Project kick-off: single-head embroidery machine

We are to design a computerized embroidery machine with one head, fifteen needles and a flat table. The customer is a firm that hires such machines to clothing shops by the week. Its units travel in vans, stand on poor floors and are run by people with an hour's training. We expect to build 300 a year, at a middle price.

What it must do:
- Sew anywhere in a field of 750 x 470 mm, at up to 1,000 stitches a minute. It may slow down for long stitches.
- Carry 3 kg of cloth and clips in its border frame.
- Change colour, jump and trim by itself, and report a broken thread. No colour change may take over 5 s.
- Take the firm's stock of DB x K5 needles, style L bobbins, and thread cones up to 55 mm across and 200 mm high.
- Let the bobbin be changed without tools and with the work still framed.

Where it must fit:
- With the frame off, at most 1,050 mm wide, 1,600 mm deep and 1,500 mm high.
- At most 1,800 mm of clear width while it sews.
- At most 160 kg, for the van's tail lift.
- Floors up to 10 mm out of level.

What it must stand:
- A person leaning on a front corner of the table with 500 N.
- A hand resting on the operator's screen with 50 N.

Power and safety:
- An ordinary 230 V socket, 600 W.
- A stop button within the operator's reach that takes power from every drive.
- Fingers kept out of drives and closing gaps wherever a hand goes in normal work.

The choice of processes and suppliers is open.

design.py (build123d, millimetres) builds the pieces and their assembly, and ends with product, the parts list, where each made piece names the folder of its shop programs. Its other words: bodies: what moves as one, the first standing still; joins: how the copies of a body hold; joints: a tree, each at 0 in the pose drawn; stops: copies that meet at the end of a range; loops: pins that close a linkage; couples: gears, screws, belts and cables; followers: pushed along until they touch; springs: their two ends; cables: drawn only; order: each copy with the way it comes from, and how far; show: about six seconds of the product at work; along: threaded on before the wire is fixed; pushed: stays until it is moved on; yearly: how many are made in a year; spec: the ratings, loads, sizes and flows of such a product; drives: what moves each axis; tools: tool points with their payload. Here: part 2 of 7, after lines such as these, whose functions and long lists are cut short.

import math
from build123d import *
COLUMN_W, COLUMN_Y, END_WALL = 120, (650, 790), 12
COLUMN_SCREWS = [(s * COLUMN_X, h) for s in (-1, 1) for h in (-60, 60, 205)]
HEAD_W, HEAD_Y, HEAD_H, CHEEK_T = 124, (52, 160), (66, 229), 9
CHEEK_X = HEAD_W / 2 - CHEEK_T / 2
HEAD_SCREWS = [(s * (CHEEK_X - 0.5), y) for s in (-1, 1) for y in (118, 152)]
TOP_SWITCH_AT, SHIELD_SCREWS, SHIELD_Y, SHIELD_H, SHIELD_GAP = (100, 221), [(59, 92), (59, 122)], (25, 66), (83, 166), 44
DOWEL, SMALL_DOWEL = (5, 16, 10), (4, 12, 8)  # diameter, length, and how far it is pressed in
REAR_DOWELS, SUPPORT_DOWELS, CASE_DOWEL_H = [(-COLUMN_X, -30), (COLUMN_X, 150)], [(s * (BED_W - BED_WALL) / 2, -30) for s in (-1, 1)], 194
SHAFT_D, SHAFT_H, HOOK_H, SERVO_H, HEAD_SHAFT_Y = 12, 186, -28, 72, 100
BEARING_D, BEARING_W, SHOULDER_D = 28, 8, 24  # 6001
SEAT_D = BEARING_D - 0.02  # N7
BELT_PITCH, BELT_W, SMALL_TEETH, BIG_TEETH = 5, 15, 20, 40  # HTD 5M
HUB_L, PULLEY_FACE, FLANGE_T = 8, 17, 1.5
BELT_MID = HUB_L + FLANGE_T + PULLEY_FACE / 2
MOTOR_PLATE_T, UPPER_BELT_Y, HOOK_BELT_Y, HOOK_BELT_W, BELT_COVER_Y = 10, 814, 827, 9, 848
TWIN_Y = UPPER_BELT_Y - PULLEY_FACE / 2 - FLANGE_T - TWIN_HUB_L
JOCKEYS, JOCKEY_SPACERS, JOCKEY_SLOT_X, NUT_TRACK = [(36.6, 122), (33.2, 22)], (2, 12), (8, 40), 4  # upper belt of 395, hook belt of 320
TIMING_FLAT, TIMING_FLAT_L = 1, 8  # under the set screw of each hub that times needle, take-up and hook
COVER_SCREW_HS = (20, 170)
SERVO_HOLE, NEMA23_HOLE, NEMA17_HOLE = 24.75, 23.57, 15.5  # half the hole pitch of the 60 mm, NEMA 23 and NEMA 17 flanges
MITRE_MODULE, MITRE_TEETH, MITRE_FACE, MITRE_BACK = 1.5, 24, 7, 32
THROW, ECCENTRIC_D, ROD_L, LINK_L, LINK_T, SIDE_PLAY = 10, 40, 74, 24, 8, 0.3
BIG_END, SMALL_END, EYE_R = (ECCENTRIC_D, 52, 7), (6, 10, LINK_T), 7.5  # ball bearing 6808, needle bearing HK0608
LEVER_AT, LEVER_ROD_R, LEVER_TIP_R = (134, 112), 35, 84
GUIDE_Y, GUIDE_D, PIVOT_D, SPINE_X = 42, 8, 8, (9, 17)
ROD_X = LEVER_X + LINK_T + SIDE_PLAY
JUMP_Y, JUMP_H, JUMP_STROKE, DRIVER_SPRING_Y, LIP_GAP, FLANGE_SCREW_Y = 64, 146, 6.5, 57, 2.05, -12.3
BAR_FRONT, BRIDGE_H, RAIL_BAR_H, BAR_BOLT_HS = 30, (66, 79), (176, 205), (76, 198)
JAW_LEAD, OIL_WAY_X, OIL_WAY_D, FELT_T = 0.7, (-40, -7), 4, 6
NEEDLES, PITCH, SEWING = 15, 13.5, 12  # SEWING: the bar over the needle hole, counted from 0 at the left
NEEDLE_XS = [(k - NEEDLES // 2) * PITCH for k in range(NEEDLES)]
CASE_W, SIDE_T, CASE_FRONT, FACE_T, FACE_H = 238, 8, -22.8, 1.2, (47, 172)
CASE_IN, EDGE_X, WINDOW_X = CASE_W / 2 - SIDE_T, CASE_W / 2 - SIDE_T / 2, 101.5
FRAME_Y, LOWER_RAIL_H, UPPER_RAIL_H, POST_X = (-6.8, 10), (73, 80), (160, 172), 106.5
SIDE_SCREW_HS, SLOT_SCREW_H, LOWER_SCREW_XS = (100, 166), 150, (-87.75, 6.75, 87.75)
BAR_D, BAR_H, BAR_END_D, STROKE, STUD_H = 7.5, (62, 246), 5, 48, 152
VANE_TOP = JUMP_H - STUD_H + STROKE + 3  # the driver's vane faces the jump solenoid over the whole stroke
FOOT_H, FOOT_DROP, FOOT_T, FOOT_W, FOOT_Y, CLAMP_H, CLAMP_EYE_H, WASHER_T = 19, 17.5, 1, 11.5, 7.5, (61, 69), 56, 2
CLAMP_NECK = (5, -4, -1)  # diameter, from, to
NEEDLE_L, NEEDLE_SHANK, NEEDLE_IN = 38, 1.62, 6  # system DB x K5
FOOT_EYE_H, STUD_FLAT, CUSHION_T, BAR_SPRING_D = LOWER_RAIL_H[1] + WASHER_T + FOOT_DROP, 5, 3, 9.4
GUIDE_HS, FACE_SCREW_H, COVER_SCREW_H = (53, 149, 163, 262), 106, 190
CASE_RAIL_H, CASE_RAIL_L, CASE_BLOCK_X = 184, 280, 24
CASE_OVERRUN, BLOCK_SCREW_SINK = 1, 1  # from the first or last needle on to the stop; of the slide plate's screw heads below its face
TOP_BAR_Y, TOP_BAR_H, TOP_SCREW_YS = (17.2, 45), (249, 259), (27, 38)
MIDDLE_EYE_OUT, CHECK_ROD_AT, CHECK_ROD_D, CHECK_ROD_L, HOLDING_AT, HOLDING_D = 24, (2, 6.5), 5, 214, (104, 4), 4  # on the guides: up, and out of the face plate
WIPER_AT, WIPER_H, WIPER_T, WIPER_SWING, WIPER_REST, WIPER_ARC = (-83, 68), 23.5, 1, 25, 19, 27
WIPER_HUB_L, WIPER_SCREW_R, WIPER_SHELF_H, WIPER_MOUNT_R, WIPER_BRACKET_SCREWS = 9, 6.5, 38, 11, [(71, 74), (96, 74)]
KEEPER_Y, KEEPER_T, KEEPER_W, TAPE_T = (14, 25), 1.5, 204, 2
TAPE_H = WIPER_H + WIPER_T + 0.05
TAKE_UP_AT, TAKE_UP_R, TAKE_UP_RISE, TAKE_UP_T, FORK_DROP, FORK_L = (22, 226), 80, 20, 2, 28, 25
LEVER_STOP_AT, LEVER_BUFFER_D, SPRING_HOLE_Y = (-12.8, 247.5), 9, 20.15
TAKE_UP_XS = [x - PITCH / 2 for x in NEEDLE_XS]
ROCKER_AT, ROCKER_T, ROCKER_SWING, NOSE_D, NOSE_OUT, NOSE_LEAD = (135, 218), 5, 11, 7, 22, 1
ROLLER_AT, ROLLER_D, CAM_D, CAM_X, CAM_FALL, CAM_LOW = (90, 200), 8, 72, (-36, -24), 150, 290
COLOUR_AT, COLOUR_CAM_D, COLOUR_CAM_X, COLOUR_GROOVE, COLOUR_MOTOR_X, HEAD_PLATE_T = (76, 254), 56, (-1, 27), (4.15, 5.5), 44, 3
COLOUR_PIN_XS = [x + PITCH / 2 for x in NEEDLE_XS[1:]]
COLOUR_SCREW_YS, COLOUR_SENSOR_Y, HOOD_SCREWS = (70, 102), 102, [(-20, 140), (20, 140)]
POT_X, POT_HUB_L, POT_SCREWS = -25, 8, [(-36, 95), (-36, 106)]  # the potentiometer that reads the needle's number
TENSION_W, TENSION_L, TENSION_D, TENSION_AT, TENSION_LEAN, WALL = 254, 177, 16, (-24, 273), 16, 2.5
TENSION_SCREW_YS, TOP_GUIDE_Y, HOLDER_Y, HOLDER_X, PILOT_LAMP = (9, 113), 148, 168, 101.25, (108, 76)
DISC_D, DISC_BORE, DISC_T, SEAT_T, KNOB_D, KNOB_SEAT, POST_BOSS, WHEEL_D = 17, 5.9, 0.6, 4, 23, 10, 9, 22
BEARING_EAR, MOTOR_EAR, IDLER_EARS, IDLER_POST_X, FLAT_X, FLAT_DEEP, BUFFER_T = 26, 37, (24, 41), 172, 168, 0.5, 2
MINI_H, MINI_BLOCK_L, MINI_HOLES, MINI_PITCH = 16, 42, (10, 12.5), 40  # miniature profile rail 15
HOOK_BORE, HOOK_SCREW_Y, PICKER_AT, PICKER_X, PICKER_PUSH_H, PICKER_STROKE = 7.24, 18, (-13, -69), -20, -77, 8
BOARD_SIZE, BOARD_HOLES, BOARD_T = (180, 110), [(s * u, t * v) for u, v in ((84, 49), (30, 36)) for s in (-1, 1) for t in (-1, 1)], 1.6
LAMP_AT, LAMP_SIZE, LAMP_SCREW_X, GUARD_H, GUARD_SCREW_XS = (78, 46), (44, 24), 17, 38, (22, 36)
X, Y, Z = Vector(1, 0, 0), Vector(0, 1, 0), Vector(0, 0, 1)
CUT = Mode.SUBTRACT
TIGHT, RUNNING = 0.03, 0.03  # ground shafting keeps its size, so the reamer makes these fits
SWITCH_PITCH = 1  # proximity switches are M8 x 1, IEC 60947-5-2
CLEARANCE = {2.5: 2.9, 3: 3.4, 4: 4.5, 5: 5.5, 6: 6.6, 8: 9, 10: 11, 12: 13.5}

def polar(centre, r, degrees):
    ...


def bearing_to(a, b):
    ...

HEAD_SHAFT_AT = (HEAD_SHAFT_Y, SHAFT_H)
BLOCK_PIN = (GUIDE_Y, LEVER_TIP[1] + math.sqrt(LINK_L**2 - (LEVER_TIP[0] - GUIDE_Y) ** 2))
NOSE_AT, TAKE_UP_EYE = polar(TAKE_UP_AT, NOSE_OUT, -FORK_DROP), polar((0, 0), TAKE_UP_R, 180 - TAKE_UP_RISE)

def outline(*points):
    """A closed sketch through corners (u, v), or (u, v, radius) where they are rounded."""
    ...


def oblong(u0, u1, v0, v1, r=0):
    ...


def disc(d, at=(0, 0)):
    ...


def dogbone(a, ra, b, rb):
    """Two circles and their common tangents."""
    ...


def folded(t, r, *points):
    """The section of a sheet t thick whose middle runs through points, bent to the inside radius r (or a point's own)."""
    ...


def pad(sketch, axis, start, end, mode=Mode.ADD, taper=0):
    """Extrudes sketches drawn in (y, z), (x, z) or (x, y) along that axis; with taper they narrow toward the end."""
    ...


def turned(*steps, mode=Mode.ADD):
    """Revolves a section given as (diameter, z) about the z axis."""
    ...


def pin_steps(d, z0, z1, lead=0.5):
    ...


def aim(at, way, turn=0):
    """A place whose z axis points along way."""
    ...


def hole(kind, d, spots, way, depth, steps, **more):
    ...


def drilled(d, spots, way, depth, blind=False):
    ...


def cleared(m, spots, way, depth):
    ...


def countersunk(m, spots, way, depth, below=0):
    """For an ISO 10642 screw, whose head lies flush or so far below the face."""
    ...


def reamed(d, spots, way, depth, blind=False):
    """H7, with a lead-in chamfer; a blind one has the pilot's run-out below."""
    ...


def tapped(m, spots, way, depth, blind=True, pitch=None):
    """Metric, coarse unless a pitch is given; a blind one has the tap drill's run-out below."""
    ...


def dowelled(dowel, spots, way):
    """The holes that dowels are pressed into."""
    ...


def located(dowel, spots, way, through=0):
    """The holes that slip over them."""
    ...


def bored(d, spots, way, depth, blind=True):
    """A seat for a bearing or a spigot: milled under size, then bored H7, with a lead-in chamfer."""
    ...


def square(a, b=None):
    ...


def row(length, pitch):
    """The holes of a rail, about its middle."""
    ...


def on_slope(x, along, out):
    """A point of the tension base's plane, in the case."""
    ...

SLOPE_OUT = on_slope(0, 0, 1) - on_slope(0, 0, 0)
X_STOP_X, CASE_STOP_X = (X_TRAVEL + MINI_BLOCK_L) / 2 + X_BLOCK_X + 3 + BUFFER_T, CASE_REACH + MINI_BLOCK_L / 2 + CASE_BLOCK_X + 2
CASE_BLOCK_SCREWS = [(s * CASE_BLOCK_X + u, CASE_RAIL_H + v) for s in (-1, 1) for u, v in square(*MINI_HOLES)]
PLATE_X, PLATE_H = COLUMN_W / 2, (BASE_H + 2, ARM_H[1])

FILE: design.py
def make_motor_plate():
    y0, y1 = COLUMN_Y[1], COLUMN_Y[1] + MOTOR_PLATE_T
    with BuildPart() as p:
        pad(oblong(-PLATE_X, PLATE_X, *PLATE_H, 3), "y", y0, y1)
        pad([disc(SHOULDER_D, (0, h)) for h in (SHAFT_H, HOOK_H)], "y", y0, y1, CUT)
        bored(SEAT_D, [(0, y0, h) for h in (SHAFT_H, HOOK_H)], Y, BEARING_W)
        bored(50, [(0, y0, SERVO_H)], Y, MOTOR_PLATE_T, False)
        tapped(5, [(u, y0, SERVO_H + v) for u, v in square(SERVO_HOLE)], Y, MOTOR_PLATE_T, False)
        cleared(5, [(x, y0, h) for x, h in COLUMN_SCREWS], Y, MOTOR_PLATE_T)
        located(DOWEL, [(x, y0, h) for x, h in REAR_DOWELS], Y, MOTOR_PLATE_T)
        for r, floor in ((4.3, y1), (6.7, y0 + NUT_TRACK)):  # the jockeys' slots, and tracks that keep their nuts from turning
            pad([oblong(JOCKEY_SLOT_X[0] - r - 1, JOCKEY_SLOT_X[1] + r + 1, h - r, h + r, 3.1) for _, h in JOCKEYS], "y", y0, floor, CUT)
        drilled(5, [(PLATE_X, TWIN_Y + HUB_L / 2, SERVO_H)], -X, PLATE_X - 24)  # lets the key in to the twin pulley's set screw
        for s in (-1, 1):
            tapped(4, [(s * PLATE_X, (y0 + y1) / 2, h) for h in COVER_SCREW_HS], X * -s, 8)
    return p.part


def make_belt_cover():
    t, y0, y1, x = 1, COLUMN_Y[1], BELT_COVER_Y, PLATE_X + 0.5
    low, high = PLATE_H[0] - 0.7, PLATE_H[1] + 0.7
    with BuildPart() as p:
        pad(folded(t, t, (-x, y0), (-x, y1), (x, y1), (x, y0)), "z", low + 2, high - 2)
        pad(folded(t, t, (y0 + 0.5, low), (y1, low), (y1, high), (y0 + 0.5, high)), "x", 2 - x, x - 2)
        pad([disc(CLEARANCE[4], (y0 + MOTOR_PLATE_T / 2, h)) for h in COVER_SCREW_HS], "x", -x - t, x + t, CUT)
        pad([oblong(-35, 35, h - 2, h + 2, 2) for h in range(30, 121, 15)], "y", y1 - t, y1 + t, CUT)  # vents
    return p.part


def plain_shaft(d, length):
    with BuildPart() as p:
        turned(*pin_steps(d, 0, length))
    return p.part


UPPER_SHAFT_Y, HOOK_SHAFT_Y, LOWER_SHAFT_Y, HEAD_SHAFT_X, Y_SHAFT_X = (112, 832), (13, 100), (101, 834), (-72, 84), (-202, 220)
UPPER_PULLEY_Y, HOOK_PULLEY_Y = UPPER_BELT_Y + BELT_MID, HOOK_BELT_Y - BELT_MID + (BELT_W - HOOK_BELT_W) / 2  # their hubs' ends
COUPLING_Y, COUPLING_SCREWS, GEAR_SCREW, CAM_SCREW, ECCENTRIC_SCREW, HANDWHEEL_SCREW = LOWER_SHAFT_Y[0] + 13, (6, 19.5), MITRE_BACK - 5, -5, 12.5, 5.5
FLATS = {  # along each shaft
    "upper": [y - UPPER_SHAFT_Y[0] for y in (HEAD_SHAFT_Y + GEAR_SCREW, UPPER_PULLEY_Y - HUB_L / 2)],
    "head": [x - HEAD_SHAFT_X[0] for x in (CAM_X[0] + CAM_SCREW, GEAR_SCREW, ROD_X - SIDE_PLAY + ECCENTRIC_SCREW, HEAD_W / 2 + HANDWHEEL_SCREW)],
    "lower": [y - LOWER_SHAFT_Y[0] for y in (COUPLING_Y - COUPLING_SCREWS[0], HOOK_PULLEY_Y + HUB_L / 2)],
    "hook": [COUPLING_Y - COUPLING_SCREWS[1] - HOOK_SHAFT_Y[0]]}


def timing_flats(d, places, axis="y"):
    """Cut across a shaft that lies along z, on the side toward +x or +y."""
    spans = [((-d, d), (z - TIMING_FLAT_L / 2, z + TIMING_FLAT_L / 2)) for z in places]
    pad([oblong(*across, *along) for across, along in spans], axis, d / 2 - TIMING_FLAT, d, CUT)


def make_upper_shaft():
    with BuildPart() as p:
        turned(*pin_steps(SHAFT_D, 0, UPPER_SHAFT_Y[1] - UPPER_SHAFT_Y[0]))
        timing_flats(SHAFT_D, FLATS["upper"])
    return p.part


def make_head_shaft():
    """Its flats lie in one line, and so time the take-up cam to the eccentric."""
    with BuildPart() as p:
        turned(*pin_steps(SHAFT_D, 0, HEAD_SHAFT_X[1] - HEAD_SHAFT_X[0]))
        timing_flats(SHAFT_D, FLATS["head"])
    return p.part


def make_cross_shaft():
    left, right = Y_SHAFT_X
    with BuildPart() as p:
        add(plain_shaft(SHAFT_D, right - left))
        pad([oblong(-4, 4, a - left, b - left) for a, b in ((left, -FLAT_X), (FLAT_X, right))], "y", SHAFT_D / 2 - FLAT_DEEP, SHAFT_D, CUT)  # for the set screws of pulleys and coupling
    return p.part


def make_hook_shaft():
    length, nose, tail = HOOK_SHAFT_Y[1] - HOOK_SHAFT_Y[0], HOOK_BORE - 0.02, 7.98
    with BuildPart() as p:  # the nose is the 7.24 seat of a standard rotary hook
        turned(*pin_steps(nose, 0, 10)[:3], (nose, 10), *pin_steps(SHAFT_D, 10, length - 11)[1:5], (tail, length - 11), *pin_steps(tail, 0, length)[3:])
        timing_flats(8, FLATS["hook"])
    return p.part


def make_lower_shaft():
    with BuildPart() as p:
        turned(*pin_steps(SHAFT_D, 0, LOWER_SHAFT_Y[1] - LOWER_SHAFT_Y[0]))
        for z, axis in zip(FLATS["lower"], "yx"):
            timing_flats(SHAFT_D, [z], axis)
    return p.part


def make_shaft_collar():
    with BuildPart() as p:  # the nose bears on a bearing's inner ring only
        turned((0, 0), (16.5, 0), (16.5, 1), (22, 1), (22, 8.5), (21, 9), (0, 9))
        reamed(SHAFT_D, [(0, 0, 9)], -Z, 9)
        tapped(4, [(11, 0, 5)], -X, 7, False)
    return p.part


def make_handwheel():
    with BuildPart() as p:
        turned((0, 0), (16.5, 0), (16.5, 1), (24, 1), (24, 10), (46, 10), (48, 11), (48, 21), (46, 22), (0, 22))
        reamed(SHAFT_D, [(0, 0, 22)], -Z, 22)
        tapped(4, [(12, 0, HANDWHEEL_SCREW)], -X, 8, False)
    return p.part


# ---------------------------------------------------------------- needle drive
def make_eccentric():
    with BuildPart() as p:
        pad(disc(ECCENTRIC_D + 0.02, (THROW, 0)), "z", 0, LINK_T + 2 * SIDE_PLAY)
        pad(dogbone((0, 0), 9.75, (3, 0), 9.75), "z", LINK_T + 2 * SIDE_PLAY, 16.5)
        reamed(SHAFT_D, [(0, 0, 16.5)], -Z, 16.5)
        drilled(11, [(20, 0, LINK_T + 2 * SIDE_PLAY)], -Z, LINK_T + 2 * SIDE_PLAY)  # lightens the throw
        tapped(4, [(12.75, 0, ECCENTRIC_SCREW)], -X, 9, False)
    return p.part


def make_drive_rod():
    _, d, wide = BIG_END
    with BuildPart() as p:
        pad(dogbone((0, 0), d / 2 + 3.5, (ROD_L, 0), EYE_R), "z", 0, LINK_T)
        pad([disc(d - 3), dogbone((40, 0), 9, (57, 0), 4.5)], "z", 0, LINK_T, CUT)
        bored(d - 0.02, [(0, 0, LINK_T)], -Z, wide)
        reamed(SMALL_END[1] - TIGHT, [(ROD_L, 0, LINK_T)], -Z, LINK_T)
    return p.part


def make_drive_lever():
    with BuildPart() as p:
        pad(dogbone((0, 0), 10, (LEVER_TIP_R, 0), EYE_R), "z", 0, LINK_T)
        for d, r in ((12, 0), (5, LEVER_ROD_R), (SMALL_END[1] - TIGHT, LEVER_TIP_R)):
            reamed(d, [(r, 0, LINK_T)], -Z, LINK_T)
    return p.part


def make_drive_link():
    with BuildPart() as p:
        pad(dogbone((0, 0), 6, (LINK_L, 0), EYE_R), "z", 0, LINK_T)
        for d, r in ((5, 0), (SMALL_END[1] - TIGHT, LINK_L)):
            reamed(d, [(r, 0, LINK_T)], -Z, LINK_T)
    return p.part


def headed_pin(d, shank, journal, play=0.04):
    """Pressed into a hole of d up to its shoulder at z = 0; the journal, a millimetre larger, carries the neighbouring link."""
    tight, running, head = d + 0.03, d + 1 - play, d + 3
    with BuildPart() as p:
        turned(*pin_steps(tight, -shank, 0, 0.3)[:3], (tight, 0), (running, 0), (running, journal), (head, journal), (head, journal + 1.2), (head - 0.6, journal + 1.5), (0, journal + 1.5))
    return p.part


def make_link_pin():
    """Hardened and ground: the needles run on it."""
    return headed_pin(5, 7.5, LINK_T + 2 * SIDE_PLAY, 0.01)


def make_pivot_shaft():
    return plain_shaft(PIVOT_D, HEAD_W)


def make_pivot_collar():
    with BuildPart() as p:
        turned(*pin_steps(16, 0, 7))
        drilled(PIVOT_D + 0.1, [(0, 0, 7)], -Z, 7)
        tapped(4, [(8, 0, 3.5)], -X, 6, False)
    return p.part


GUIDE_SHAFT_H = (BRIDGE_H[0] + 5, RAIL_BAR_H[1] - 1)


def make_guide_shaft():
    return plain_shaft(GUIDE_D, GUIDE_SHAFT_H[1] - GUIDE_SHAFT_H[0])


def make_driver_block():
    """Two ears on the guide shaft, a spine for the link's pin and a lug that stops the driver; z = 0 is the height of the stud."""
    with BuildPart() as p:
        pad(outline((-8, -8, 7), (3, -8, 3.1), (3, -14), (SPINE_X[1], -14, 2), (SPINE_X[1], 20, 2), (SPINE_X[0], 20), (SPINE_X[0], 8, 3.1), (-8, 8, 7)), "z", -21, 14)
        pad(outline((-9, -15), (3, -15), (3, -9), (SPINE_X[0], -9), (SPINE_X[0], 21), (-9, 21)), "z", -14.1, 7.1, CUT)
        pad(disc(5.4, (DRIVER_SPRING_Y - GUIDE_Y, JUMP_H - STUD_H)), "x", SPINE_X[0], SPINE_X[0] + 5, CUT)
        reamed(GUIDE_D + RUNNING, [(0, 0, 14)], -Z, 35)
        reamed(5, [(SPINE_X[1], 0, BLOCK_PIN[1] - STUD_H)], -X, 7.7, True)
    return p.part


def jaw_lead(side):
    """The chamfer that leads the stud in under the lip (1) or over the flange (-1)."""
    return outline((3 - 2 * JAW_LEAD, side * LIP_GAP), (3, side * LIP_GAP), (3, side * (LIP_GAP + JAW_LEAD)))


def make_driver():
    """Its lip and the flange below take the chosen bar's stud. After a jump the stud pushes it aside by the lip's ramp, and it snaps back at the top.
    The vane on its tail faces the jump plunger over the whole stroke, so the solenoid may be held on, or let go at any angle."""
    with BuildPart() as p:
        pad(outline((-3, -26), (3, -26), (3, -7.5, 2.1), (7.5, -5, 3), (7.5, 5, 3), (2, 8, 2.1), (2, 26), (-2, 26), (-2, 8, 2.1), (-7.5, 5, 3), (-7.5, -5, 3), (-3, -7.5, 2.1)), "z", -14, 7)
        pad(outline((-27, LIP_GAP), (-17, LIP_GAP), (-17, -LIP_GAP), (-8.8, -LIP_GAP), (-8.8, -15), (-27, -15)), "x", -4, 4, CUT)
        pad([outline((-2.5, 7), (3, 3), (3, 7)), jaw_lead(1)], "y", -26, -17, CUT)
        pad(oblong(-2, 2, 14, 26), "z", 7, VANE_TOP)
        reamed(GUIDE_D + RUNNING, [(0, 0, -14)], Z, 21)
        tapped(3, [(0, FLANGE_SCREW_Y, -LIP_GAP)], Z, 7 + LIP_GAP, False)
    return p.part


def make_driver_flange():
    with BuildPart() as p:
        pad(oblong(-3, 3, -26, -8.85), "z", -LIP_GAP - 4, -LIP_GAP)
        pad(jaw_lead(-1), "y", -26, -17, CUT)
        drilled(3.1, [(0, FLANGE_SCREW_Y, -LIP_GAP)], -Z, 4)
    return p.part


def coil(outer, wire, length):
    with BuildPart() as p:
        turned((outer - 2 * wire, 0), (outer, 0), (outer, length), (outer - 2 * wire, length))
    return p.part


SPRINGS = {  # outside diameter, wire, fitted length
    "driver": (5, 0.4, SPINE_X[0] + 3), "return": (BAR_SPRING_D, 0.6, BAR_H[1] - UPPER_RAIL_H[1]),
    "foot": (10, 0.6, STUD_H - STUD_FLAT - FOOT_EYE_H - FOOT_T), "tension": (10.2, 0.7, KNOB_SEAT - DISC_T), "pre-tension": (8, 0.45, KNOB_SEAT - DISC_T)}


def make_driver_spring():
    return coil(*SPRINGS["driver"])


def make_rail_bar():
    """Carries the case's rail and the top of the guide shaft. With the case at needle 1 its oil way lies open; it feeds the felt on the guide shaft."""
    w, low, reach = HEAD_W / 2 + 3, RAIL_BAR_H[0], CASE_STOP_X + 6
    with BuildPart() as p:
        pad(oblong(-w, w, *RAIL_BAR_H), "y", BAR_FRONT, HEAD_Y[0])
        side = [(reach, low), (reach, 2 * CASE_RAIL_H - low), (w, 2 * CASE_RAIL_H - low, 7.5), (w, RAIL_BAR_H[1])]
        pad(outline(*side, *[(-c[0], *c[1:]) for c in side[::-1]]), "y", BAR_FRONT, BAR_FRONT + 8)
        pad([disc(9.5, (s * CHEEK_X, BAR_BOLT_HS[1])) for s in (-1, 1)], "y", BAR_FRONT, BAR_FRONT + 6, CUT)
        cleared(5, [(s * CHEEK_X, BAR_FRONT + 6, BAR_BOLT_HS[1]) for s in (-1, 1)], Y, 16)
        tapped(3, [(x, BAR_FRONT, CASE_RAIL_H) for x in row(CASE_RAIL_L, MINI_PITCH) if abs(x) < w], Y, 8)
        tapped(3, [(x, BAR_FRONT, CASE_RAIL_H) for x in row(CASE_RAIL_L, MINI_PITCH) if abs(x) > w], Y, 8, False)
        reamed(4 - TIGHT, [(s * CASE_STOP_X, BAR_FRONT, CASE_RAIL_H) for s in (-1, 1)], Y, 8)
        reamed(GUIDE_D, [(0, GUIDE_Y, RAIL_BAR_H[1])], -Z, RAIL_BAR_H[1] - low)
        pad(dogbone((OIL_WAY_X[0], GUIDE_Y), 4, (OIL_WAY_X[1], GUIDE_Y), OIL_WAY_D / 2), "z", RAIL_BAR_H[1] - OIL_WAY_D, RAIL_BAR_H[1], CUT)
        drilled(3.5, [(OIL_WAY_X[1], GUIDE_Y, RAIL_BAR_H[1] - OIL_WAY_D)], -Z, RAIL_BAR_H[1] - OIL_WAY_D - low)
    return p.part


def make_bridge():
    """Carries the foot of the guide shaft, the case guide and the lamp guard."""
    with BuildPart() as p:
        pad(oblong(-HEAD_W / 2 - 2, HEAD_W / 2 + 2, BAR_FRONT, HEAD_Y[0]), "z", *BRIDGE_H)
        pad([oblong(s * CHEEK_X - 6.5, s * CHEEK_X + 6.5, BAR_FRONT, HEAD_Y[0]) for s in (-1, 1)], "z", BRIDGE_H[1], BRIDGE_H[1] + 2)
        reamed(GUIDE_D, [(0, GUIDE_Y, BRIDGE_H[1])], -Z, BRIDGE_H[1] - BRIDGE_H[0])
        cleared(5, [(s * CHEEK_X, BAR_FRONT, BAR_BOLT_HS[0]) for s in (-1, 1)], Y, HEAD_Y[0] - BAR_FRONT)
        tapped(4, [(0, BAR_FRONT, 75.5)], Y, 10, False)
        tapped(3, [(x, GUIDE_Y, BRIDGE_H[0]) for x in (-8.5, 8.5, *GUARD_SCREW_XS)], Z, 8)
    return p.part


def make_case_guide():
    """Its slot holds the case's lower rail."""
    y = FRAME_Y[1] + 3
    with BuildPart() as p:
        pad(outline((9.5, 59), (48, 59), (48, 66), (20, 66), (20, 71), (y + 3.1, 71), (y + 3.1, 63), (y - 0.1, 63), (y - 0.1, 71), (9.5, 71)), "x", -12.5, 12.5)
        cleared(3, [(x, GUIDE_Y, BRIDGE_H[0]) for x in (-8.5, 8.5)], -Z, 7)
    return p.part


def cam_track(turn):
    """The roller's centre on the take-up cam: a dwell until the needle's eye is under the plate, a fall until the loop is round the bobbin, then a quick pull that sets the stitch."""
    lift = (1 - math.cos(math.pi * (max(turn - CAM_FALL, 0) / (CAM_LOW - CAM_FALL) if turn < CAM_LOW else (360 - turn) / (360 - CAM_LOW)))) / 2
    roller = polar(ROCKER_AT, math.dist(ROCKER_AT, ROLLER_AT), bearing_to(ROCKER_AT, ROLLER_AT) - ROCKER_SWING * lift)
    return polar((0, 0), math.dist(HEAD_SHAFT_AT, roller), bearing_to(HEAD_SHAFT_AT, roller) - turn)


def make_take_up_cam():
    t, track = CAM_X[1] - CAM_X[0], Edge.make_spline([(*cam_track(a), 0) for a in range(0, 360, 5)], periodic=True)
    walls = [Wire(Edge.make_spline([track @ (k / 90) + Z.cross(track % (k / 90)) * side * (ROLLER_D / 2 + 0.18) for k in range(90)], periodic=True)) for side in (1, -1)]
    with BuildPart() as p:
        pad(disc(CAM_D), "z", 0, t)
        pad(disc(24), "z", -10, 0)
        pad(Face(walls[0], [walls[1]]), "z", t - 7, t, CUT)
        reamed(SHAFT_D, [(0, 0, t)], -Z, t + 10)
        tapped(4, [(0, 12, CAM_SCREW)], -Y, 8, False)
    return p.part


def make_rocker():
    """Drawn in (y, h) about its pivot; the round nose lies in the chosen take-up lever's fork."""
    nose, roller = [(y - ROCKER_AT[0], h - ROCKER_AT[1]) for y, h in (NOSE_AT, ROLLER_AT)]
    with BuildPart() as p:
        pad(outline((10, -9.5, 8), (10, 9.5, 8), (-45, 7), (nose[0] + 9, nose[1] + 1.2), (nose[0], nose[1] + 1.2), (nose[0], nose[1] - 1.2), (nose[0] + 9, nose[1] - 1.2),
                    (roller[0] - 12, -7, 5), (roller[0] - 5, roller[1] - 6, 5), (roller[0] + 5, roller[1] - 6, 5), (roller[0] + 14, -9, 5)), "z", 0, ROCKER_T)
        pad(disc(NOSE_D, nose), "z", 0, ROCKER_T)
        for z, deep in ((0, NOSE_LEAD), (ROCKER_T, -NOSE_LEAD)):  # chamfers lead the forks on as the case slides
            vee = outline((NOSE_D / 2 - NOSE_LEAD, z), (NOSE_D / 2, z + deep), (NOSE_D / 2 + NOSE_LEAD, z))
            add(Solid.revolve(Plane.XZ * vee, 360, Axis.Z).moved(Location(nose)), mode=CUT)
        reamed(12, [(0, 0, ROCKER_T)], -Z, ROCKER_T)
        reamed(5 - TIGHT, [(*roller, ROCKER_T)], -Z, ROCKER_T)
    return p.part


# ---------------------------------------------------------------- colour change
def make_head_plate():
    """Open for the rocker and the colour cam; its two lips shut the head's front above the rail bar."""
    t, w, (left, right), front = HEAD_PLATE_T, HEAD_W / 2, (-10.5, 31), HEAD_Y[0] + 7.5
    with BuildPart() as p:
        pad(outline((-w, front, 2), (left, front), (left, 134, 2), (1, 134, 2), (1, 100), (right, 100, 2), (right, front), (w, front, 2), (w, HEAD_Y[1] - 1, 2), (-w, HEAD_Y[1] - 1, 2)), "z", 0, t)
        for lip in ((CHEEK_T + 1 - w, left), (right, w - CHEEK_T - 1)):
            pad(folded(t, t, (front, t / 2), (HEAD_Y[0] + 2, t / 2), (HEAD_Y[0] + 2, RAIL_BAR_H[1] - HEAD_H[1])), "x", *lip)
        pad([disc(CLEARANCE[4], at) for at in HEAD_SCREWS], "z", 0, HEAD_PLATE_T, CUT)
        countersunk(4, [(COLOUR_MOTOR_X - 4, y, 0) for y in COLOUR_SCREW_YS], Z, HEAD_PLATE_T)
        tapped(3, [(x, y, HEAD_PLATE_T) for x, y in HOOD_SCREWS + POT_SCREWS], -Z, HEAD_PLATE_T, False)
    return p.part


PLATE_TOP_H = HEAD_H[1] + HEAD_PLATE_T


def make_colour_block():
    y, h = COLOUR_AT
    with BuildPart() as p:
        pad(outline((y - 21, PLATE_TOP_H), (y + 35, PLATE_TOP_H), (y + 35, h + 21, 4), (y - 21, h + 21, 4)), "x", COLOUR_MOTOR_X - 8, COLOUR_MOTOR_X)
        bored(22, [(COLOUR_MOTOR_X, y, h)], -X, 8, False)
        cleared(3, [(COLOUR_MOTOR_X, y + u, h + v) for u, v in square(NEMA17_HOLE)], -X, 8)
        tapped(8, [(COLOUR_MOTOR_X, COLOUR_SENSOR_Y, h)], -X, 8, False, SWITCH_PITCH)
        tapped(4, [(COLOUR_MOTOR_X - 4, v, PLATE_TOP_H) for v in COLOUR_SCREW_YS], Z, 6)
    return p.part


def make_colour_cam():
    """One turn moves the case's pins on by one needle; at 5 degrees the groove holds it there."""
    length, (w, deep), r = COLOUR_CAM_X[1] - COLOUR_CAM_X[0], COLOUR_GROOVE, COLOUR_CAM_D / 2
    z = PITCH / 2 - COLOUR_CAM_X[0] - 2 * PITCH
    groove = Solid.sweep(Plane.XZ * oblong(r - deep, r + 1, z - w / 2, z + w / 2), Wire(Edge.make_helix(PITCH, PITCH, r, (0, 0, z))), is_frenet=True)
    with BuildPart() as p:
        turned((0, -POT_HUB_L), (18, -POT_HUB_L), (18, 0), (COLOUR_CAM_D, 0), (COLOUR_CAM_D, length), (18, length), (18, length + 8), (0, length + 8))
        for k in range(1, 4):
            add(groove.moved(Location((0, 0, k * PITCH))), mode=CUT)
        reamed(5, [(0, 0, length + 8)], -Z, 17, True)
        tapped(4, [(0, 9, length + 4)], -Y, 7.6, False)
        reamed(6, [(0, 0, -POT_HUB_L)], Z, POT_HUB_L + 1, True)
        tapped(4, [(0, -9, -POT_HUB_L / 2)], Y, 7.6, False)
    return p.part


def make_potentiometer_bracket():
    """Thin, so that it gives where the two shafts are out of line."""
    x, (y, h) = POT_X + 0.5, COLOUR_AT
    with BuildPart() as p:
        pad(folded(1, 1, (x - 18, PLATE_TOP_H + 0.5), (x, PLATE_TOP_H + 0.5), (x, h + 11)), "y", y - 13, POT_SCREWS[1][1] + 6)
        pad(disc(10.5, COLOUR_AT), "x", x - 1, x + 1, CUT)
        pad([disc(CLEARANCE[3], at) for at in POT_SCREWS], "z", PLATE_TOP_H, PLATE_TOP_H + 1, CUT)
    return p.part


def make_hood():
    with BuildPart() as p:
        pad(folded(1, 1, (148, PLATE_TOP_H + 0.5), (128, PLATE_TOP_H + 0.5), (128, 286), (48, 286)), "x", -30, 34)
        pad([disc(CLEARANCE[3], at) for at in HOOD_SCREWS], "z", PLATE_TOP_H, PLATE_TOP_H + 1, CUT)
        pad(disc(6, (-1.5, HEAD_SHAFT_Y + 16)), "z", 285, 287, CUT)  # a grease gun's tube reaches the mitre gears from here, beside the rocker
    return p.part


def make_colour_knob():
    with BuildPart() as p:
        turned((0, 0), (18, 0), (18, 7), (40, 7), (42, 8), (42, 17), (38, 19), (0, 19))
        reamed(5, [(0, 0, 0)], Z, 14, True)
        tapped(4, [(9, 0, 3.5)], -X, 7.6, False)
    return p.part


def make_lamp_guard():
    top, web = BRIDGE_H[0] - 0.75, GUARD_SCREW_XS[1] + 13
    with BuildPart() as p:
        pad(folded(1.5, 1.5, (16, top), (web, top), (web, GUARD_H + 0.75), (web + 12, GUARD_H + 0.75)), "y", BAR_FRONT, HEAD_Y[0])
        pad(outline((web + 5, 20, 2), (108, 20, 32), (108, 88, 32), (web + 5, 88, 2)), "z", GUARD_H, GUARD_H + 1.5)
        pad([disc(CLEARANCE[3], (x, GUIDE_Y)) for x in GUARD_SCREW_XS], "z", top - 1, top + 1, CUT)
        pad([disc(CLEARANCE[3], (LAMP_AT[0] + s * LAMP_SCREW_X, LAMP_AT[1])) for s in (-1, 1)], "z", GUARD_H, GUARD_H + 1.5, CUT)
    return p.part


def circuit_board(size, holes, d=3.2):
    with BuildPart() as p:
        pad(oblong(-size[0] / 2, size[0] / 2, -size[1] / 2, size[1] / 2), "z", 0, BOARD_T)
        pad([disc(d, at) for at in holes], "z", 0, BOARD_T, CUT)
    return p.part


def make_lamp_board():
    return circuit_board(LAMP_SIZE, [(s * LAMP_SCREW_X, 0) for s in (-1, 1)])


# ---------------------------------------------------------------- needle case; x = 0 is its middle bar
def make_needle_case():
    (front, back), top = FRAME_Y, CASE_RAIL_H + 16
    with BuildPart() as p:
        pad(oblong(-CASE_IN, CASE_IN, LOWER_RAIL_H[0], top), "y", front, back)
        pad([oblong(-WINDOW_X, WINDOW_X, LOWER_RAIL_H[1], UPPER_RAIL_H[0], 2.1), oblong(-WINDOW_X, WINDOW_X, UPPER_RAIL_H[1], top + 5, 2.1)], "y", front, back, CUT)
        cleared(4, [(s * POST_X, back, CASE_RAIL_H) for s in (-1, 1)], -Y, back - front)
        dowelled(SMALL_DOWEL, [(s * POST_X, back, CASE_DOWEL_H) for s in (-1, 1)], -Y)
        tapped(3, [(s * POST_X, back, SLOT_SCREW_H) for s in (-1, 1)] + [(x, back, sum(LOWER_RAIL_H) / 2) for x in LOWER_SCREW_XS], -Y, 7)
        reamed(BAR_D, [(x, 0, UPPER_RAIL_H[1]) for x in NEEDLE_XS], -Z, UPPER_RAIL_H[1] - LOWER_RAIL_H[0])
        for s in (-1, 1):
            tapped(4, [(s * CASE_IN, (front + back) / 2, SIDE_SCREW_HS[0])], X * -s, CASE_IN - WINDOW_X, False)
            tapped(4, [(s * CASE_IN, (front + back) / 2, SIDE_SCREW_HS[1])], X * -s, 7.5)
    return p.part


def make_side_plate():
    """Runs on up behind the tension base, which it carries."""
    foot, peak = [(q.Y, q.Z) for q in (on_slope(0, v, -TENSION_D) for v in (-1.5, TENSION_SCREW_YS[1] + 9))]
    with BuildPart() as p:
        pad(outline((CASE_FRONT, FACE_H[0]), (14, FACE_H[0], 4), (14, 208, 4), (TOP_BAR_Y[1], 208, 4), (TOP_BAR_Y[1], peak[1] - 6, 6), peak, foot, (CASE_FRONT, foot[1])), "x", -SIDE_T / 2, SIDE_T / 2)
        pad(outline((9, 272, 5), (35, 272, 5), (35, 366, 4)), "x", -SIDE_T / 2, SIDE_T / 2, CUT)
        cleared(4, [(SIDE_T / 2, sum(FRAME_Y) / 2, h) for h in SIDE_SCREW_HS] + [(SIDE_T / 2, y, sum(TOP_BAR_H) / 2) for y in TOP_SCREW_YS], -X, SIDE_T)
        reamed(6 - TIGHT, [(SIDE_T / 2, *at) for at in (TAKE_UP_AT, LEVER_STOP_AT)], -X, SIDE_T)
        tapped(3, [(0, CASE_FRONT, h) for h in (*GUIDE_HS, FACE_SCREW_H, COVER_SCREW_H)], Y, 8)
        tapped(3, [(0, 14, GUIDE_HS[0])], -Y, 8)
        tapped(3, [on_slope(0, v, -TENSION_D) for v in TENSION_SCREW_YS], -SLOPE_OUT, 6)
    return p.part


def make_colour_rack():
    """Ties the side plates; its pegs run in the colour cam's groove"""
    mid = sum(TOP_BAR_H) / 2
    with BuildPart() as p:
        pad(oblong(*TOP_BAR_Y, *TOP_BAR_H), "x", -CASE_IN, CASE_IN)
        pad([disc(4, (x, mid)) for x in COLOUR_PIN_XS], "y", TOP_BAR_Y[1], TOP_BAR_Y[1] + 8)
        drilled(3, [(x + LEVER_SPRING_X + LEVER_SPRING.rise, SPRING_HOLE_Y, TOP_BAR_H[0]) for x in TAKE_UP_XS], Z, TOP_BAR_H[1] - TOP_BAR_H[0])  # for the legs of the lever springs
        for s in (-1, 1):
            tapped(4, [(s * CASE_IN, y, mid) for y in TOP_SCREW_YS], X * -s, 9)
    return p.part


def make_slide_plate():
    with BuildPart() as p:
        pad(oblong(-CASE_IN + 0.3, CASE_IN - 0.3, CASE_RAIL_H - 20, CASE_RAIL_H + 20, 2), "y", FRAME_Y[1], BAR_FRONT - MINI_H)
        countersunk(3, [(x, FRAME_Y[1], h) for x, h in CASE_BLOCK_SCREWS], Y, 4, BLOCK_SCREW_SINK)
        tapped(4, [(s * POST_X, FRAME_Y[1], CASE_RAIL_H) for s in (-1, 1)], Y, 4, False)
        located(SMALL_DOWEL, [(s * POST_X, FRAME_Y[1], CASE_DOWEL_H) for s in (-1, 1)], Y, 4)
    return p.part


def make_slot_plate():
    """Its slots keep the bars from turning"""
    y = FRAME_Y[1]
    with BuildPart() as p:
        pad(oblong(-CASE_IN + 0.3, CASE_IN - 0.3, LOWER_RAIL_H[0], UPPER_RAIL_H[0] + 1, 2), "y", y, y + 3)
        pad([oblong(x - 2.15, x + 2.15, STUD_H - STROKE - 5, STUD_H + 4, 2.15) for x in NEEDLE_XS], "y", y, y + 3, CUT)
        pad([disc(CLEARANCE[3], at) for at in [(s * POST_X, SLOT_SCREW_H) for s in (-1, 1)] + [(x, sum(LOWER_RAIL_H) / 2) for x in LOWER_SCREW_XS]], "y", y, y + 3, CUT)
    return p.part


def make_lower_rail():
    y = FRAME_Y[1] + 3
    with BuildPart() as p:
        pad(oblong(-CASE_IN + 0.3, CASE_IN - 0.3, 64, LOWER_RAIL_H[1] + 1, 2), "y", y, y + 3)
        pad([disc(CLEARANCE[3], (x, sum(LOWER_RAIL_H) / 2)) for x in LOWER_SCREW_XS], "y", y, y + 3, CUT)
    return p.part

def make_needle_bar():
    """z = 0 is its lower end."""
    d, length, neck = BAR_D - 0.04, BAR_H[1] - BAR_H[0], CLAMP_H[1] - BAR_H[0]
    with BuildPart() as p:
        turned(*pin_steps(BAR_END_D - 0.04, 0, neck, 0.3)[:3], (BAR_END_D - 0.04, neck), (d - 0.6, neck), (d, neck + 0.3), *pin_steps(d, 0, length, 0.3)[3:])
        drilled(1.7, [(0, 0, 0)], Z, NEEDLE_IN, True)  # for a DB x K5 shank
        tapped(5, [(0, 0, length)], -Z, 9)
        drilled(2.7, [(0, -BAR_END_D / 2, sum(CLAMP_H) / 2 - BAR_H[0])], Y, 1.9, True)
    return p.part


def make_bar_stud():
    """Clamps on the bar; its pin, along z, runs in the slot plate and meets the driver"""
    with BuildPart() as p:
        turned((0, -8.5), (11.6, -8.5), (12.4, -8.1), (12.4, 6), (4, 6), (4, 21.6), (3.2, 22), (0, 22))
        pad([oblong(-7, 7, s * STUD_FLAT, s * 7) for s in (-1, 1)], "z", -9, 7, CUT)
        reamed(BAR_D, [(0, STUD_FLAT, 0)], -Y, 2 * STUD_FLAT)
        tapped(4, [(0, 0, -8.5)], Z, 6.5, False)
    return p.part


def make_return_spring():
    return coil(*SPRINGS["return"])


def make_foot_spring():
    return coil(*SPRINGS["foot"])


def make_presser_foot():
    """One strip, spring-tempered: an eye that lands on a pad on the case's lower rail, an eye on the needle clamp, the leg and the sole."""
    t, w = FOOT_T, FOOT_W / 2
    eye, step, sole = FOOT_EYE_H + t / 2, CLAMP_H[1] + WASHER_T + t / 2, FOOT_H + t / 2
    with BuildPart() as p:
        pad(folded(t, 1.5 * t, (6, eye), (-FOOT_Y, eye), (-FOOT_Y, step), (FOOT_Y, step), (FOOT_Y, sole), (-3.5, sole)), "x", -w, w)
        pad([outline((s * w, 62), (s * 2.5, 30), (s * 2.5, FOOT_H - 1), (s * 7, FOOT_H - 1), (s * 7, 62)) for s in (-1, 1)], "y", -4, 9, CUT)
        pad([outline((s * 2.5, -1.5), (s * 1, -3.5), (s * 2.5, -3.5)) for s in (-1, 1)], "z", FOOT_H, FOOT_H + t, CUT)
        pad(disc(BAR_D + 0.3), "z", CLAMP_H[1], FOOT_EYE_H + t, CUT)
        pad(disc(2.6), "z", FOOT_H, FOOT_H + t, CUT)
    return p.part


def make_needle_clamp():
    """The eye in its lower flange lays the thread into the needle's groove"""
    length, low = CLAMP_H[1] - CLAMP_H[0], CLAMP_EYE_H - CLAMP_H[0] - 1
    with BuildPart() as p:
        turned(*pin_steps(11, low, length, 0.3))
        pad(disc(12) - disc(CLAMP_NECK[0]), "z", *CLAMP_NECK[1:], CUT)
        reamed(BAR_END_D, [(0, 0, length)], -Z, length - 0.8, True)
        drilled(2, [(0, 0, low)], Z, -low + 0.5)
        hole("drill", 1.6, [(0, -3.6, low)], Z, 1, [(2, 0), (1.6, 0.2), (1.6, 1), (0, 1)], blind=False, sink=2)
        tapped(2.5, [(0, -5.5, length / 2)], Y, 4, False)
    return p.part


def keyed_disc(d):
    return disc(d) & oblong(0.8 - d / 2, d, -d, d)


def make_take_up_lever():
    """Drawn in (y, h) about its shaft: the thread's eyelet in front, always before the cover, and the rocker's fork behind. It gives 127 of thread."""
    half = NOSE_D / 2 + 0.18
    throat = (NOSE_OUT - 0.8, half)
    lip = polar(throat, 3, FORK_DROP)  # leads the nose in as the case is put on
    fork = outline((0, -half - 3), (FORK_L, -half - 3, 1.5), (FORK_L, -half, 0.8), (14.5, -half, 2), (14.5, half, 2), (*throat, 3), (*lip, 0.5), (lip[0], half + 3, 1), (0, half + 3))
    with BuildPart() as p:
        pad([disc(17), dogbone((0, 0), 5, TAKE_UP_EYE, 2.5), disc(7.5, TAKE_UP_EYE), fork.rotate(Axis.Z, -FORK_DROP)], "z", 0, TAKE_UP_T)
        pad([keyed_disc(10), disc(4.1, TAKE_UP_EYE)], "z", 0, TAKE_UP_T, CUT)
    return p.part


def make_take_up_hub():
    """The lever's bearing, and the arbor of its spring"""
    with BuildPart() as p:
        pad(keyed_disc(9.92), "z", 0, TAKE_UP_T)
        pad(disc(12.1), "z", TAKE_UP_T, PITCH - 0.1, taper=0.6)
        pad(disc(6.15), "z", 0, TAKE_UP_T, CUT)
        pad(disc(6.38), "z", PITCH, TAKE_UP_T, CUT, 0.56)
    return p.part


def make_take_up_shaft():
    return plain_shaft(6, CASE_W)


class Torsion:
    """A left-hand coil about z: its first leg comes in at the angle start, and the second leaves after sweep degrees."""

    def __init__(self, wire, r, pitch, start, sweep, legs):
        self.wire, self.r, self.pitch, self.sweep, self.legs, self.rise = wire, r, pitch, sweep, legs, pitch * sweep / 360
        self.way_in, self.way_out = [Vector(*polar((0, 0), 1, angle - 90), 0) for angle in (start, start - sweep)]
        self.first = Vector(*polar((0, 0), r, start), 0) - self.way_in * legs[0]
        self.last = Vector(*polar((0, 0), r, start - sweep), self.rise) + self.way_out * legs[1]

    def wind(self):
        half = self.wire / 2 + 0.02
        pad(disc(2 * (self.r + half)) - disc(2 * (self.r - half)), "z", -half, self.rise + half)
        for tip, way, length in ((self.first, self.way_in, self.legs[0]), (self.last, -self.way_out, self.legs[1])):
            extrude(aim(tip, way) * disc(self.wire), amount=length)


LEVER_SPRING, LEVER_SPRING_X, LEVER_HOOK = Torsion(1.3, 7.4, 1.35, 120, 2472, (11.3, 28)), 2, (2, 2.5)  # hook: radius, straight
CHECK_SPRING, CHECK_LOOP = Torsion(0.4, 3, 0.5, -25, 1855, (8.5, 16)), (1.6, 185, 3.5)  # hook: radius, degrees, straight


def make_lever_spring():
    """Hooked under its lever. It holds an idle one up against the buffer with 2 N at the eye, and brings it back from any angle"""
    spring, (r, straight) = LEVER_SPRING, LEVER_HOOK
    with BuildPart() as p:
        spring.wind()
        revolve(aim(spring.first, spring.way_in) * disc(spring.wire), Axis(spring.first - Z * r, spring.way_in.cross(Z)), 90)
        extrude(aim(spring.first - (spring.way_in + Z) * r, -Z) * disc(spring.wire), amount=straight)
    return p.part


def make_check_spring():
    """The thread runs under its hook on the way up to the lever. It lifts off its ledge at 0.2 N, and takes up 30 of slack."""
    spring, (r, degrees, straight) = CHECK_SPRING, CHECK_LOOP
    section, axis = aim(spring.last, spring.way_out) * disc(spring.wire), Axis(spring.last - Z * r, Z.cross(spring.way_out))
    with BuildPart() as p:
        spring.wind()
        revolve(section, axis, degrees)
        extrude(section.rotate(axis, degrees), amount=straight)
    return p.part


def make_check_rail():
    """Its ears hold the check springs' rod; their arms lie on its ledge, and their tails in its notches."""
    low, ear = -3.5, CHECK_ROD_L / 2 + 0.5
    with BuildPart() as p:
        pad([oblong(-CASE_W / 2, CASE_W / 2, 0, 8.8)] + [oblong(s * EDGE_X - 4, s * EDGE_X + 4, -4, 0) for s in (-1, 1)], "z", 0, 1)
        pad(folded(1, 1, (1, 0.5), (low, 0.5), (low, 16)), "x", 4 - ear, ear - 4)
        pad(folded(1, 1, (-ear, 6), (-ear, low), (ear, low), (ear, 6)), "z", 3, 16)
        pad(disc(CLEARANCE[3], CHECK_ROD_AT), "x", -ear - 1, ear + 1, CUT)
        pad([disc(CLEARANCE[3], (s * EDGE_X, 0)) for s in (-1, 1)] + [oblong(x - 0.6, x + 0.6, 5, 10) for x in NEEDLE_XS], "z", 0, 1, CUT)
    return p.part


def make_check_rod():
    with BuildPart() as p:
        pad(disc(CHECK_ROD_D), "z", -CHECK_ROD_L / 2, CHECK_ROD_L / 2)
        for s in (-1, 1):
            tapped(3, [(0, 0, s * CHECK_ROD_L / 2)], Z * -s, 7)
    return p.part


def make_face_plate():
    y = CASE_FRONT
    with BuildPart() as p:
        pad(oblong(-CASE_W / 2, CASE_W / 2, *FACE_H, 2), "y", y - FACE_T, y)
        pad([disc(CLEARANCE[3], (s * EDGE_X, h)) for s in (-1, 1) for h in (*GUIDE_HS[:3], FACE_SCREW_H)], "y", y - FACE_T, y, CUT)
        pad([disc(2.5, (x, 86)) for x in NEEDLE_XS[::2]] + [disc(2.5, (x, 128)) for x in (4, 14)], "y", y - FACE_T, y, CUT)  # oil holes
        pad([disc(2.4, (s * HOLDING_AT[0], GUIDE_HS[0] + HOLDING_AT[1])) for s in (-1, 1)], "y", y - FACE_T, y, CUT)
    return p.part


def make_thread_guide():
    """A strip with an eye turned up for each thread."""
    with BuildPart() as p:
        pad(oblong(-CASE_W / 2, CASE_W / 2, -5, 4.5), "z", 0, 1)
        for x in NEEDLE_XS:
            pad(folded(1, 1, (4, 0.5), (6, 0.5), (6, 10)), "x", x - 3.5, x + 3.5)
        pad([disc(2.6, (x, 6.7)) for x in NEEDLE_XS], "y", 5, 7, CUT)
        pad([disc(CLEARANCE[3], (s * EDGE_X, 0)) for s in (-1, 1)] + [disc(4, (x, -1)) for x in TAKE_UP_XS[1:]], "z", 0, 1, CUT)
    return p.part


def make_middle_guide():
    """Each tab reaches out before the cover, with one eye for the thread's way up to the lever and one for its way down."""
    with BuildPart() as p:
        pad(oblong(-CASE_W / 2, CASE_W / 2, -5, 4.5), "z", 0, 1)
        for x in TAKE_UP_XS:
            pad(folded(1, 1, (4, 0.5), (6, 0.5), (6, MIDDLE_EYE_OUT + 3)), "x", x - 4.5, x + 4.5)
        pad([disc(2.4, (x + s * 2.1, MIDDLE_EYE_OUT)) for x in TAKE_UP_XS for s in (-1, 1)], "y", 5, 7, CUT)
        pad([disc(CLEARANCE[3], (s * EDGE_X, 0)) for s in (-1, 1)], "z", 0, 1, CUT)
    return p.part


def make_lower_guide():
    """The eyes in its lip hang below the face plate, so that the threads run free to the needle clamps."""
    fold, lean = (-7.5, 0.5), 135
    with BuildPart() as p:
        pad(oblong(-CASE_W / 2, CASE_W / 2, -5, 8), "z", 0, 1)
        pad(folded(1, 1, (0, 0.5), fold, polar(fold, 9, lean)), "x", -KEEPER_W / 2, KEEPER_W / 2)
        extrude([aim((x, *polar(fold, 5.5, lean)), (0, *polar((0, 0), 1, lean - 90))) * disc(2.6) for x in NEEDLE_XS], amount=1, both=True, mode=CUT)
        pad([disc(CLEARANCE[3], (s * x, y)) for s in (-1, 1) for x, y in ((EDGE_X, 0), HOLDING_AT)], "z", 0, 1, CUT)
    return p.part


def make_thread_keeper():
    """Behind the feet; hook tape under its flange holds the tails that the wiper brings"""
    w, t, (front, back), low = CASE_W / 2, KEEPER_T, KEEPER_Y, TAPE_H + TAPE_T
    side = [(KEEPER_W / 2, low - 1), (KEEPER_W / 2, low + 7), (w, 46), (w, 58, 2), (w - 9, 58, 2), (w - 9, 47, 3)]
    with BuildPart() as p:
        pad(folded(t, t, (front + t / 2, 60), (front + t / 2, low + t / 2), (back, low + t / 2)), "x", -w, w)
        pad(outline(*side, *[(-c[0], *c[1:]) for c in side[::-1]]), "y", front, back, Mode.INTERSECT)
        pad([disc(CLEARANCE[3], (s * EDGE_X, GUIDE_HS[0])) for s in (-1, 1)], "y", front, front + t, CUT)
    return p.part


WIPER_R, WIPER_ARM = math.hypot(*WIPER_AT), bearing_to(WIPER_AT, (0, 0)) + WIPER_REST + WIPER_ARC


def make_wiper():
    """A sickle; its arm lies along x. After a trim it swings between two feet and under the needle, and its barb draws the tail out of the cloth into the keeper"""
    r, shank = WIPER_R, (1, 3.2)
    head = [(*polar((0, 0), r + out, back - WIPER_ARC), corner) for out, back, corner in ((3, 5, 0), (3, 0, 0.4), (2, 0, 0.4), (-1.2, 2.6, 1), (-1.2, 4.2, 0.2), (0.2, 2.9, 0.3), (1.2, 3.9, 0), (1.2, 5, 0))]
    sickle = (disc(2 * (r + shank[1])) - disc(2 * (r + shank[0]))) & outline((0, 0), polar((0, 0), 2 * r, 4 - WIPER_ARC), (2 * r, 0))
    with BuildPart() as p:
        pad([disc(20), dogbone((0, 0), 6, (r + 1, 0), 3), sickle, outline(*head)], "z", 0, WIPER_T)
        pad([disc(CLEARANCE[3], (s * WIPER_SCREW_R, 0)) for s in (-1, 1)], "z", 0, WIPER_T, CUT)
    return p.part


def make_wiper_hub():
    with BuildPart() as p:
        turned(*pin_steps(20, 0, WIPER_HUB_L))
        reamed(5, [(0, 0, WIPER_HUB_L)], -Z, WIPER_HUB_L)
        tapped(3, [(s * WIPER_SCREW_R, 0, 0) for s in (-1, 1)], Z, WIPER_HUB_L, False)
        tapped(4, [(0, 10, WIPER_HUB_L / 2)], -Y, 8.6, False)
    return p.part


def make_wiper_bracket():
    t, (x, y), wall, top = 2, WIPER_AT, -HEAD_W / 2, SHIELD_H[0] - 3
    with BuildPart() as p:
        pad(folded(t, t, (x - 18, WIPER_SHELF_H - t / 2), (wall - t / 2, WIPER_SHELF_H - t / 2), (wall - t / 2, top)), "y", y - 15, y + 15)
        pad(oblong(y, WIPER_BRACKET_SCREWS[1][0] + 7, HEAD_H[0], top, 2), "x", wall - t, wall)
        pad([disc(CLEARANCE[4], at) for at in WIPER_BRACKET_SCREWS], "x", wall - t, wall, CUT)
        pad([disc(7, WIPER_AT)] + [disc(CLEARANCE[3], (x, y + s * WIPER_MOUNT_R)) for s in (-1, 1)], "z", WIPER_SHELF_H - t, WIPER_SHELF_H, CUT)
    return p.part


COVER_FRONT = -44


def take_up_cover_body(inset):
    """The cover's outside, or with inset the room in it."""
    y, (low, high) = COVER_FRONT + inset, (FACE_H[1] + 1 + inset * 1.07, 256.5 - inset)
    with BuildPart() as p:
        pad(outline((CASE_FRONT, low), (y, low + 8 - inset * 0.38, 6 - inset), (y, 229 - inset * 0.4, 14 - inset), (-29 + inset, 243 - inset * 0.4, 8 + inset), (-28 + inset, high - 0.3), (CASE_FRONT, high)), "x", -CASE_W, CASE_W)
        pad(oblong(inset - CASE_W / 2, CASE_W / 2 - inset, 160, 270), "y", CASE_FRONT, COVER_FRONT - 1, Mode.INTERSECT, 1)
    return p.part


def make_take_up_cover():
    slots = [outline((x - 1.7, 184), (x + 1.7, 184), (x + 1.7, 222), (x + 3.6, 232), (x + 3.6, 252), (x - 3.6, 252), (x - 3.6, 232), (x - 1.7, 222)) for x in TAKE_UP_XS]
    with BuildPart() as p:
        add(take_up_cover_body(0))
        add(take_up_cover_body(WALL), mode=CUT)
        pad([oblong(min(s * 111.5, s * 118), max(s * 111.5, s * 118), COVER_SCREW_H - 3.7, COVER_SCREW_H + 3.7, 2) for s in (-1, 1)], "y", COVER_FRONT + WALL, CASE_FRONT, taper=0.6)
        pad(slots, "y", COVER_FRONT, CASE_FRONT, CUT, 0.6)
        pad([disc(3.7, (s * EDGE_X, COVER_SCREW_H)) for s in (-1, 1)], "y", CASE_FRONT, COVER_FRONT, CUT, 0.55)
    return p.part


# ---------------------------------------------------------------- tension base; its face is z = 0
def tension_body(inset):
    with BuildPart() as p:
        pad(oblong(inset - TENSION_W / 2, TENSION_W / 2 - inset, inset, TENSION_L - inset, 7 - inset), "z", -TENSION_D, -inset, taper=1.5)
    return p.part


def bosses(d, spots, start, end):
    pad([disc(d, at) for at in spots], "z", start, end, taper=0.6)
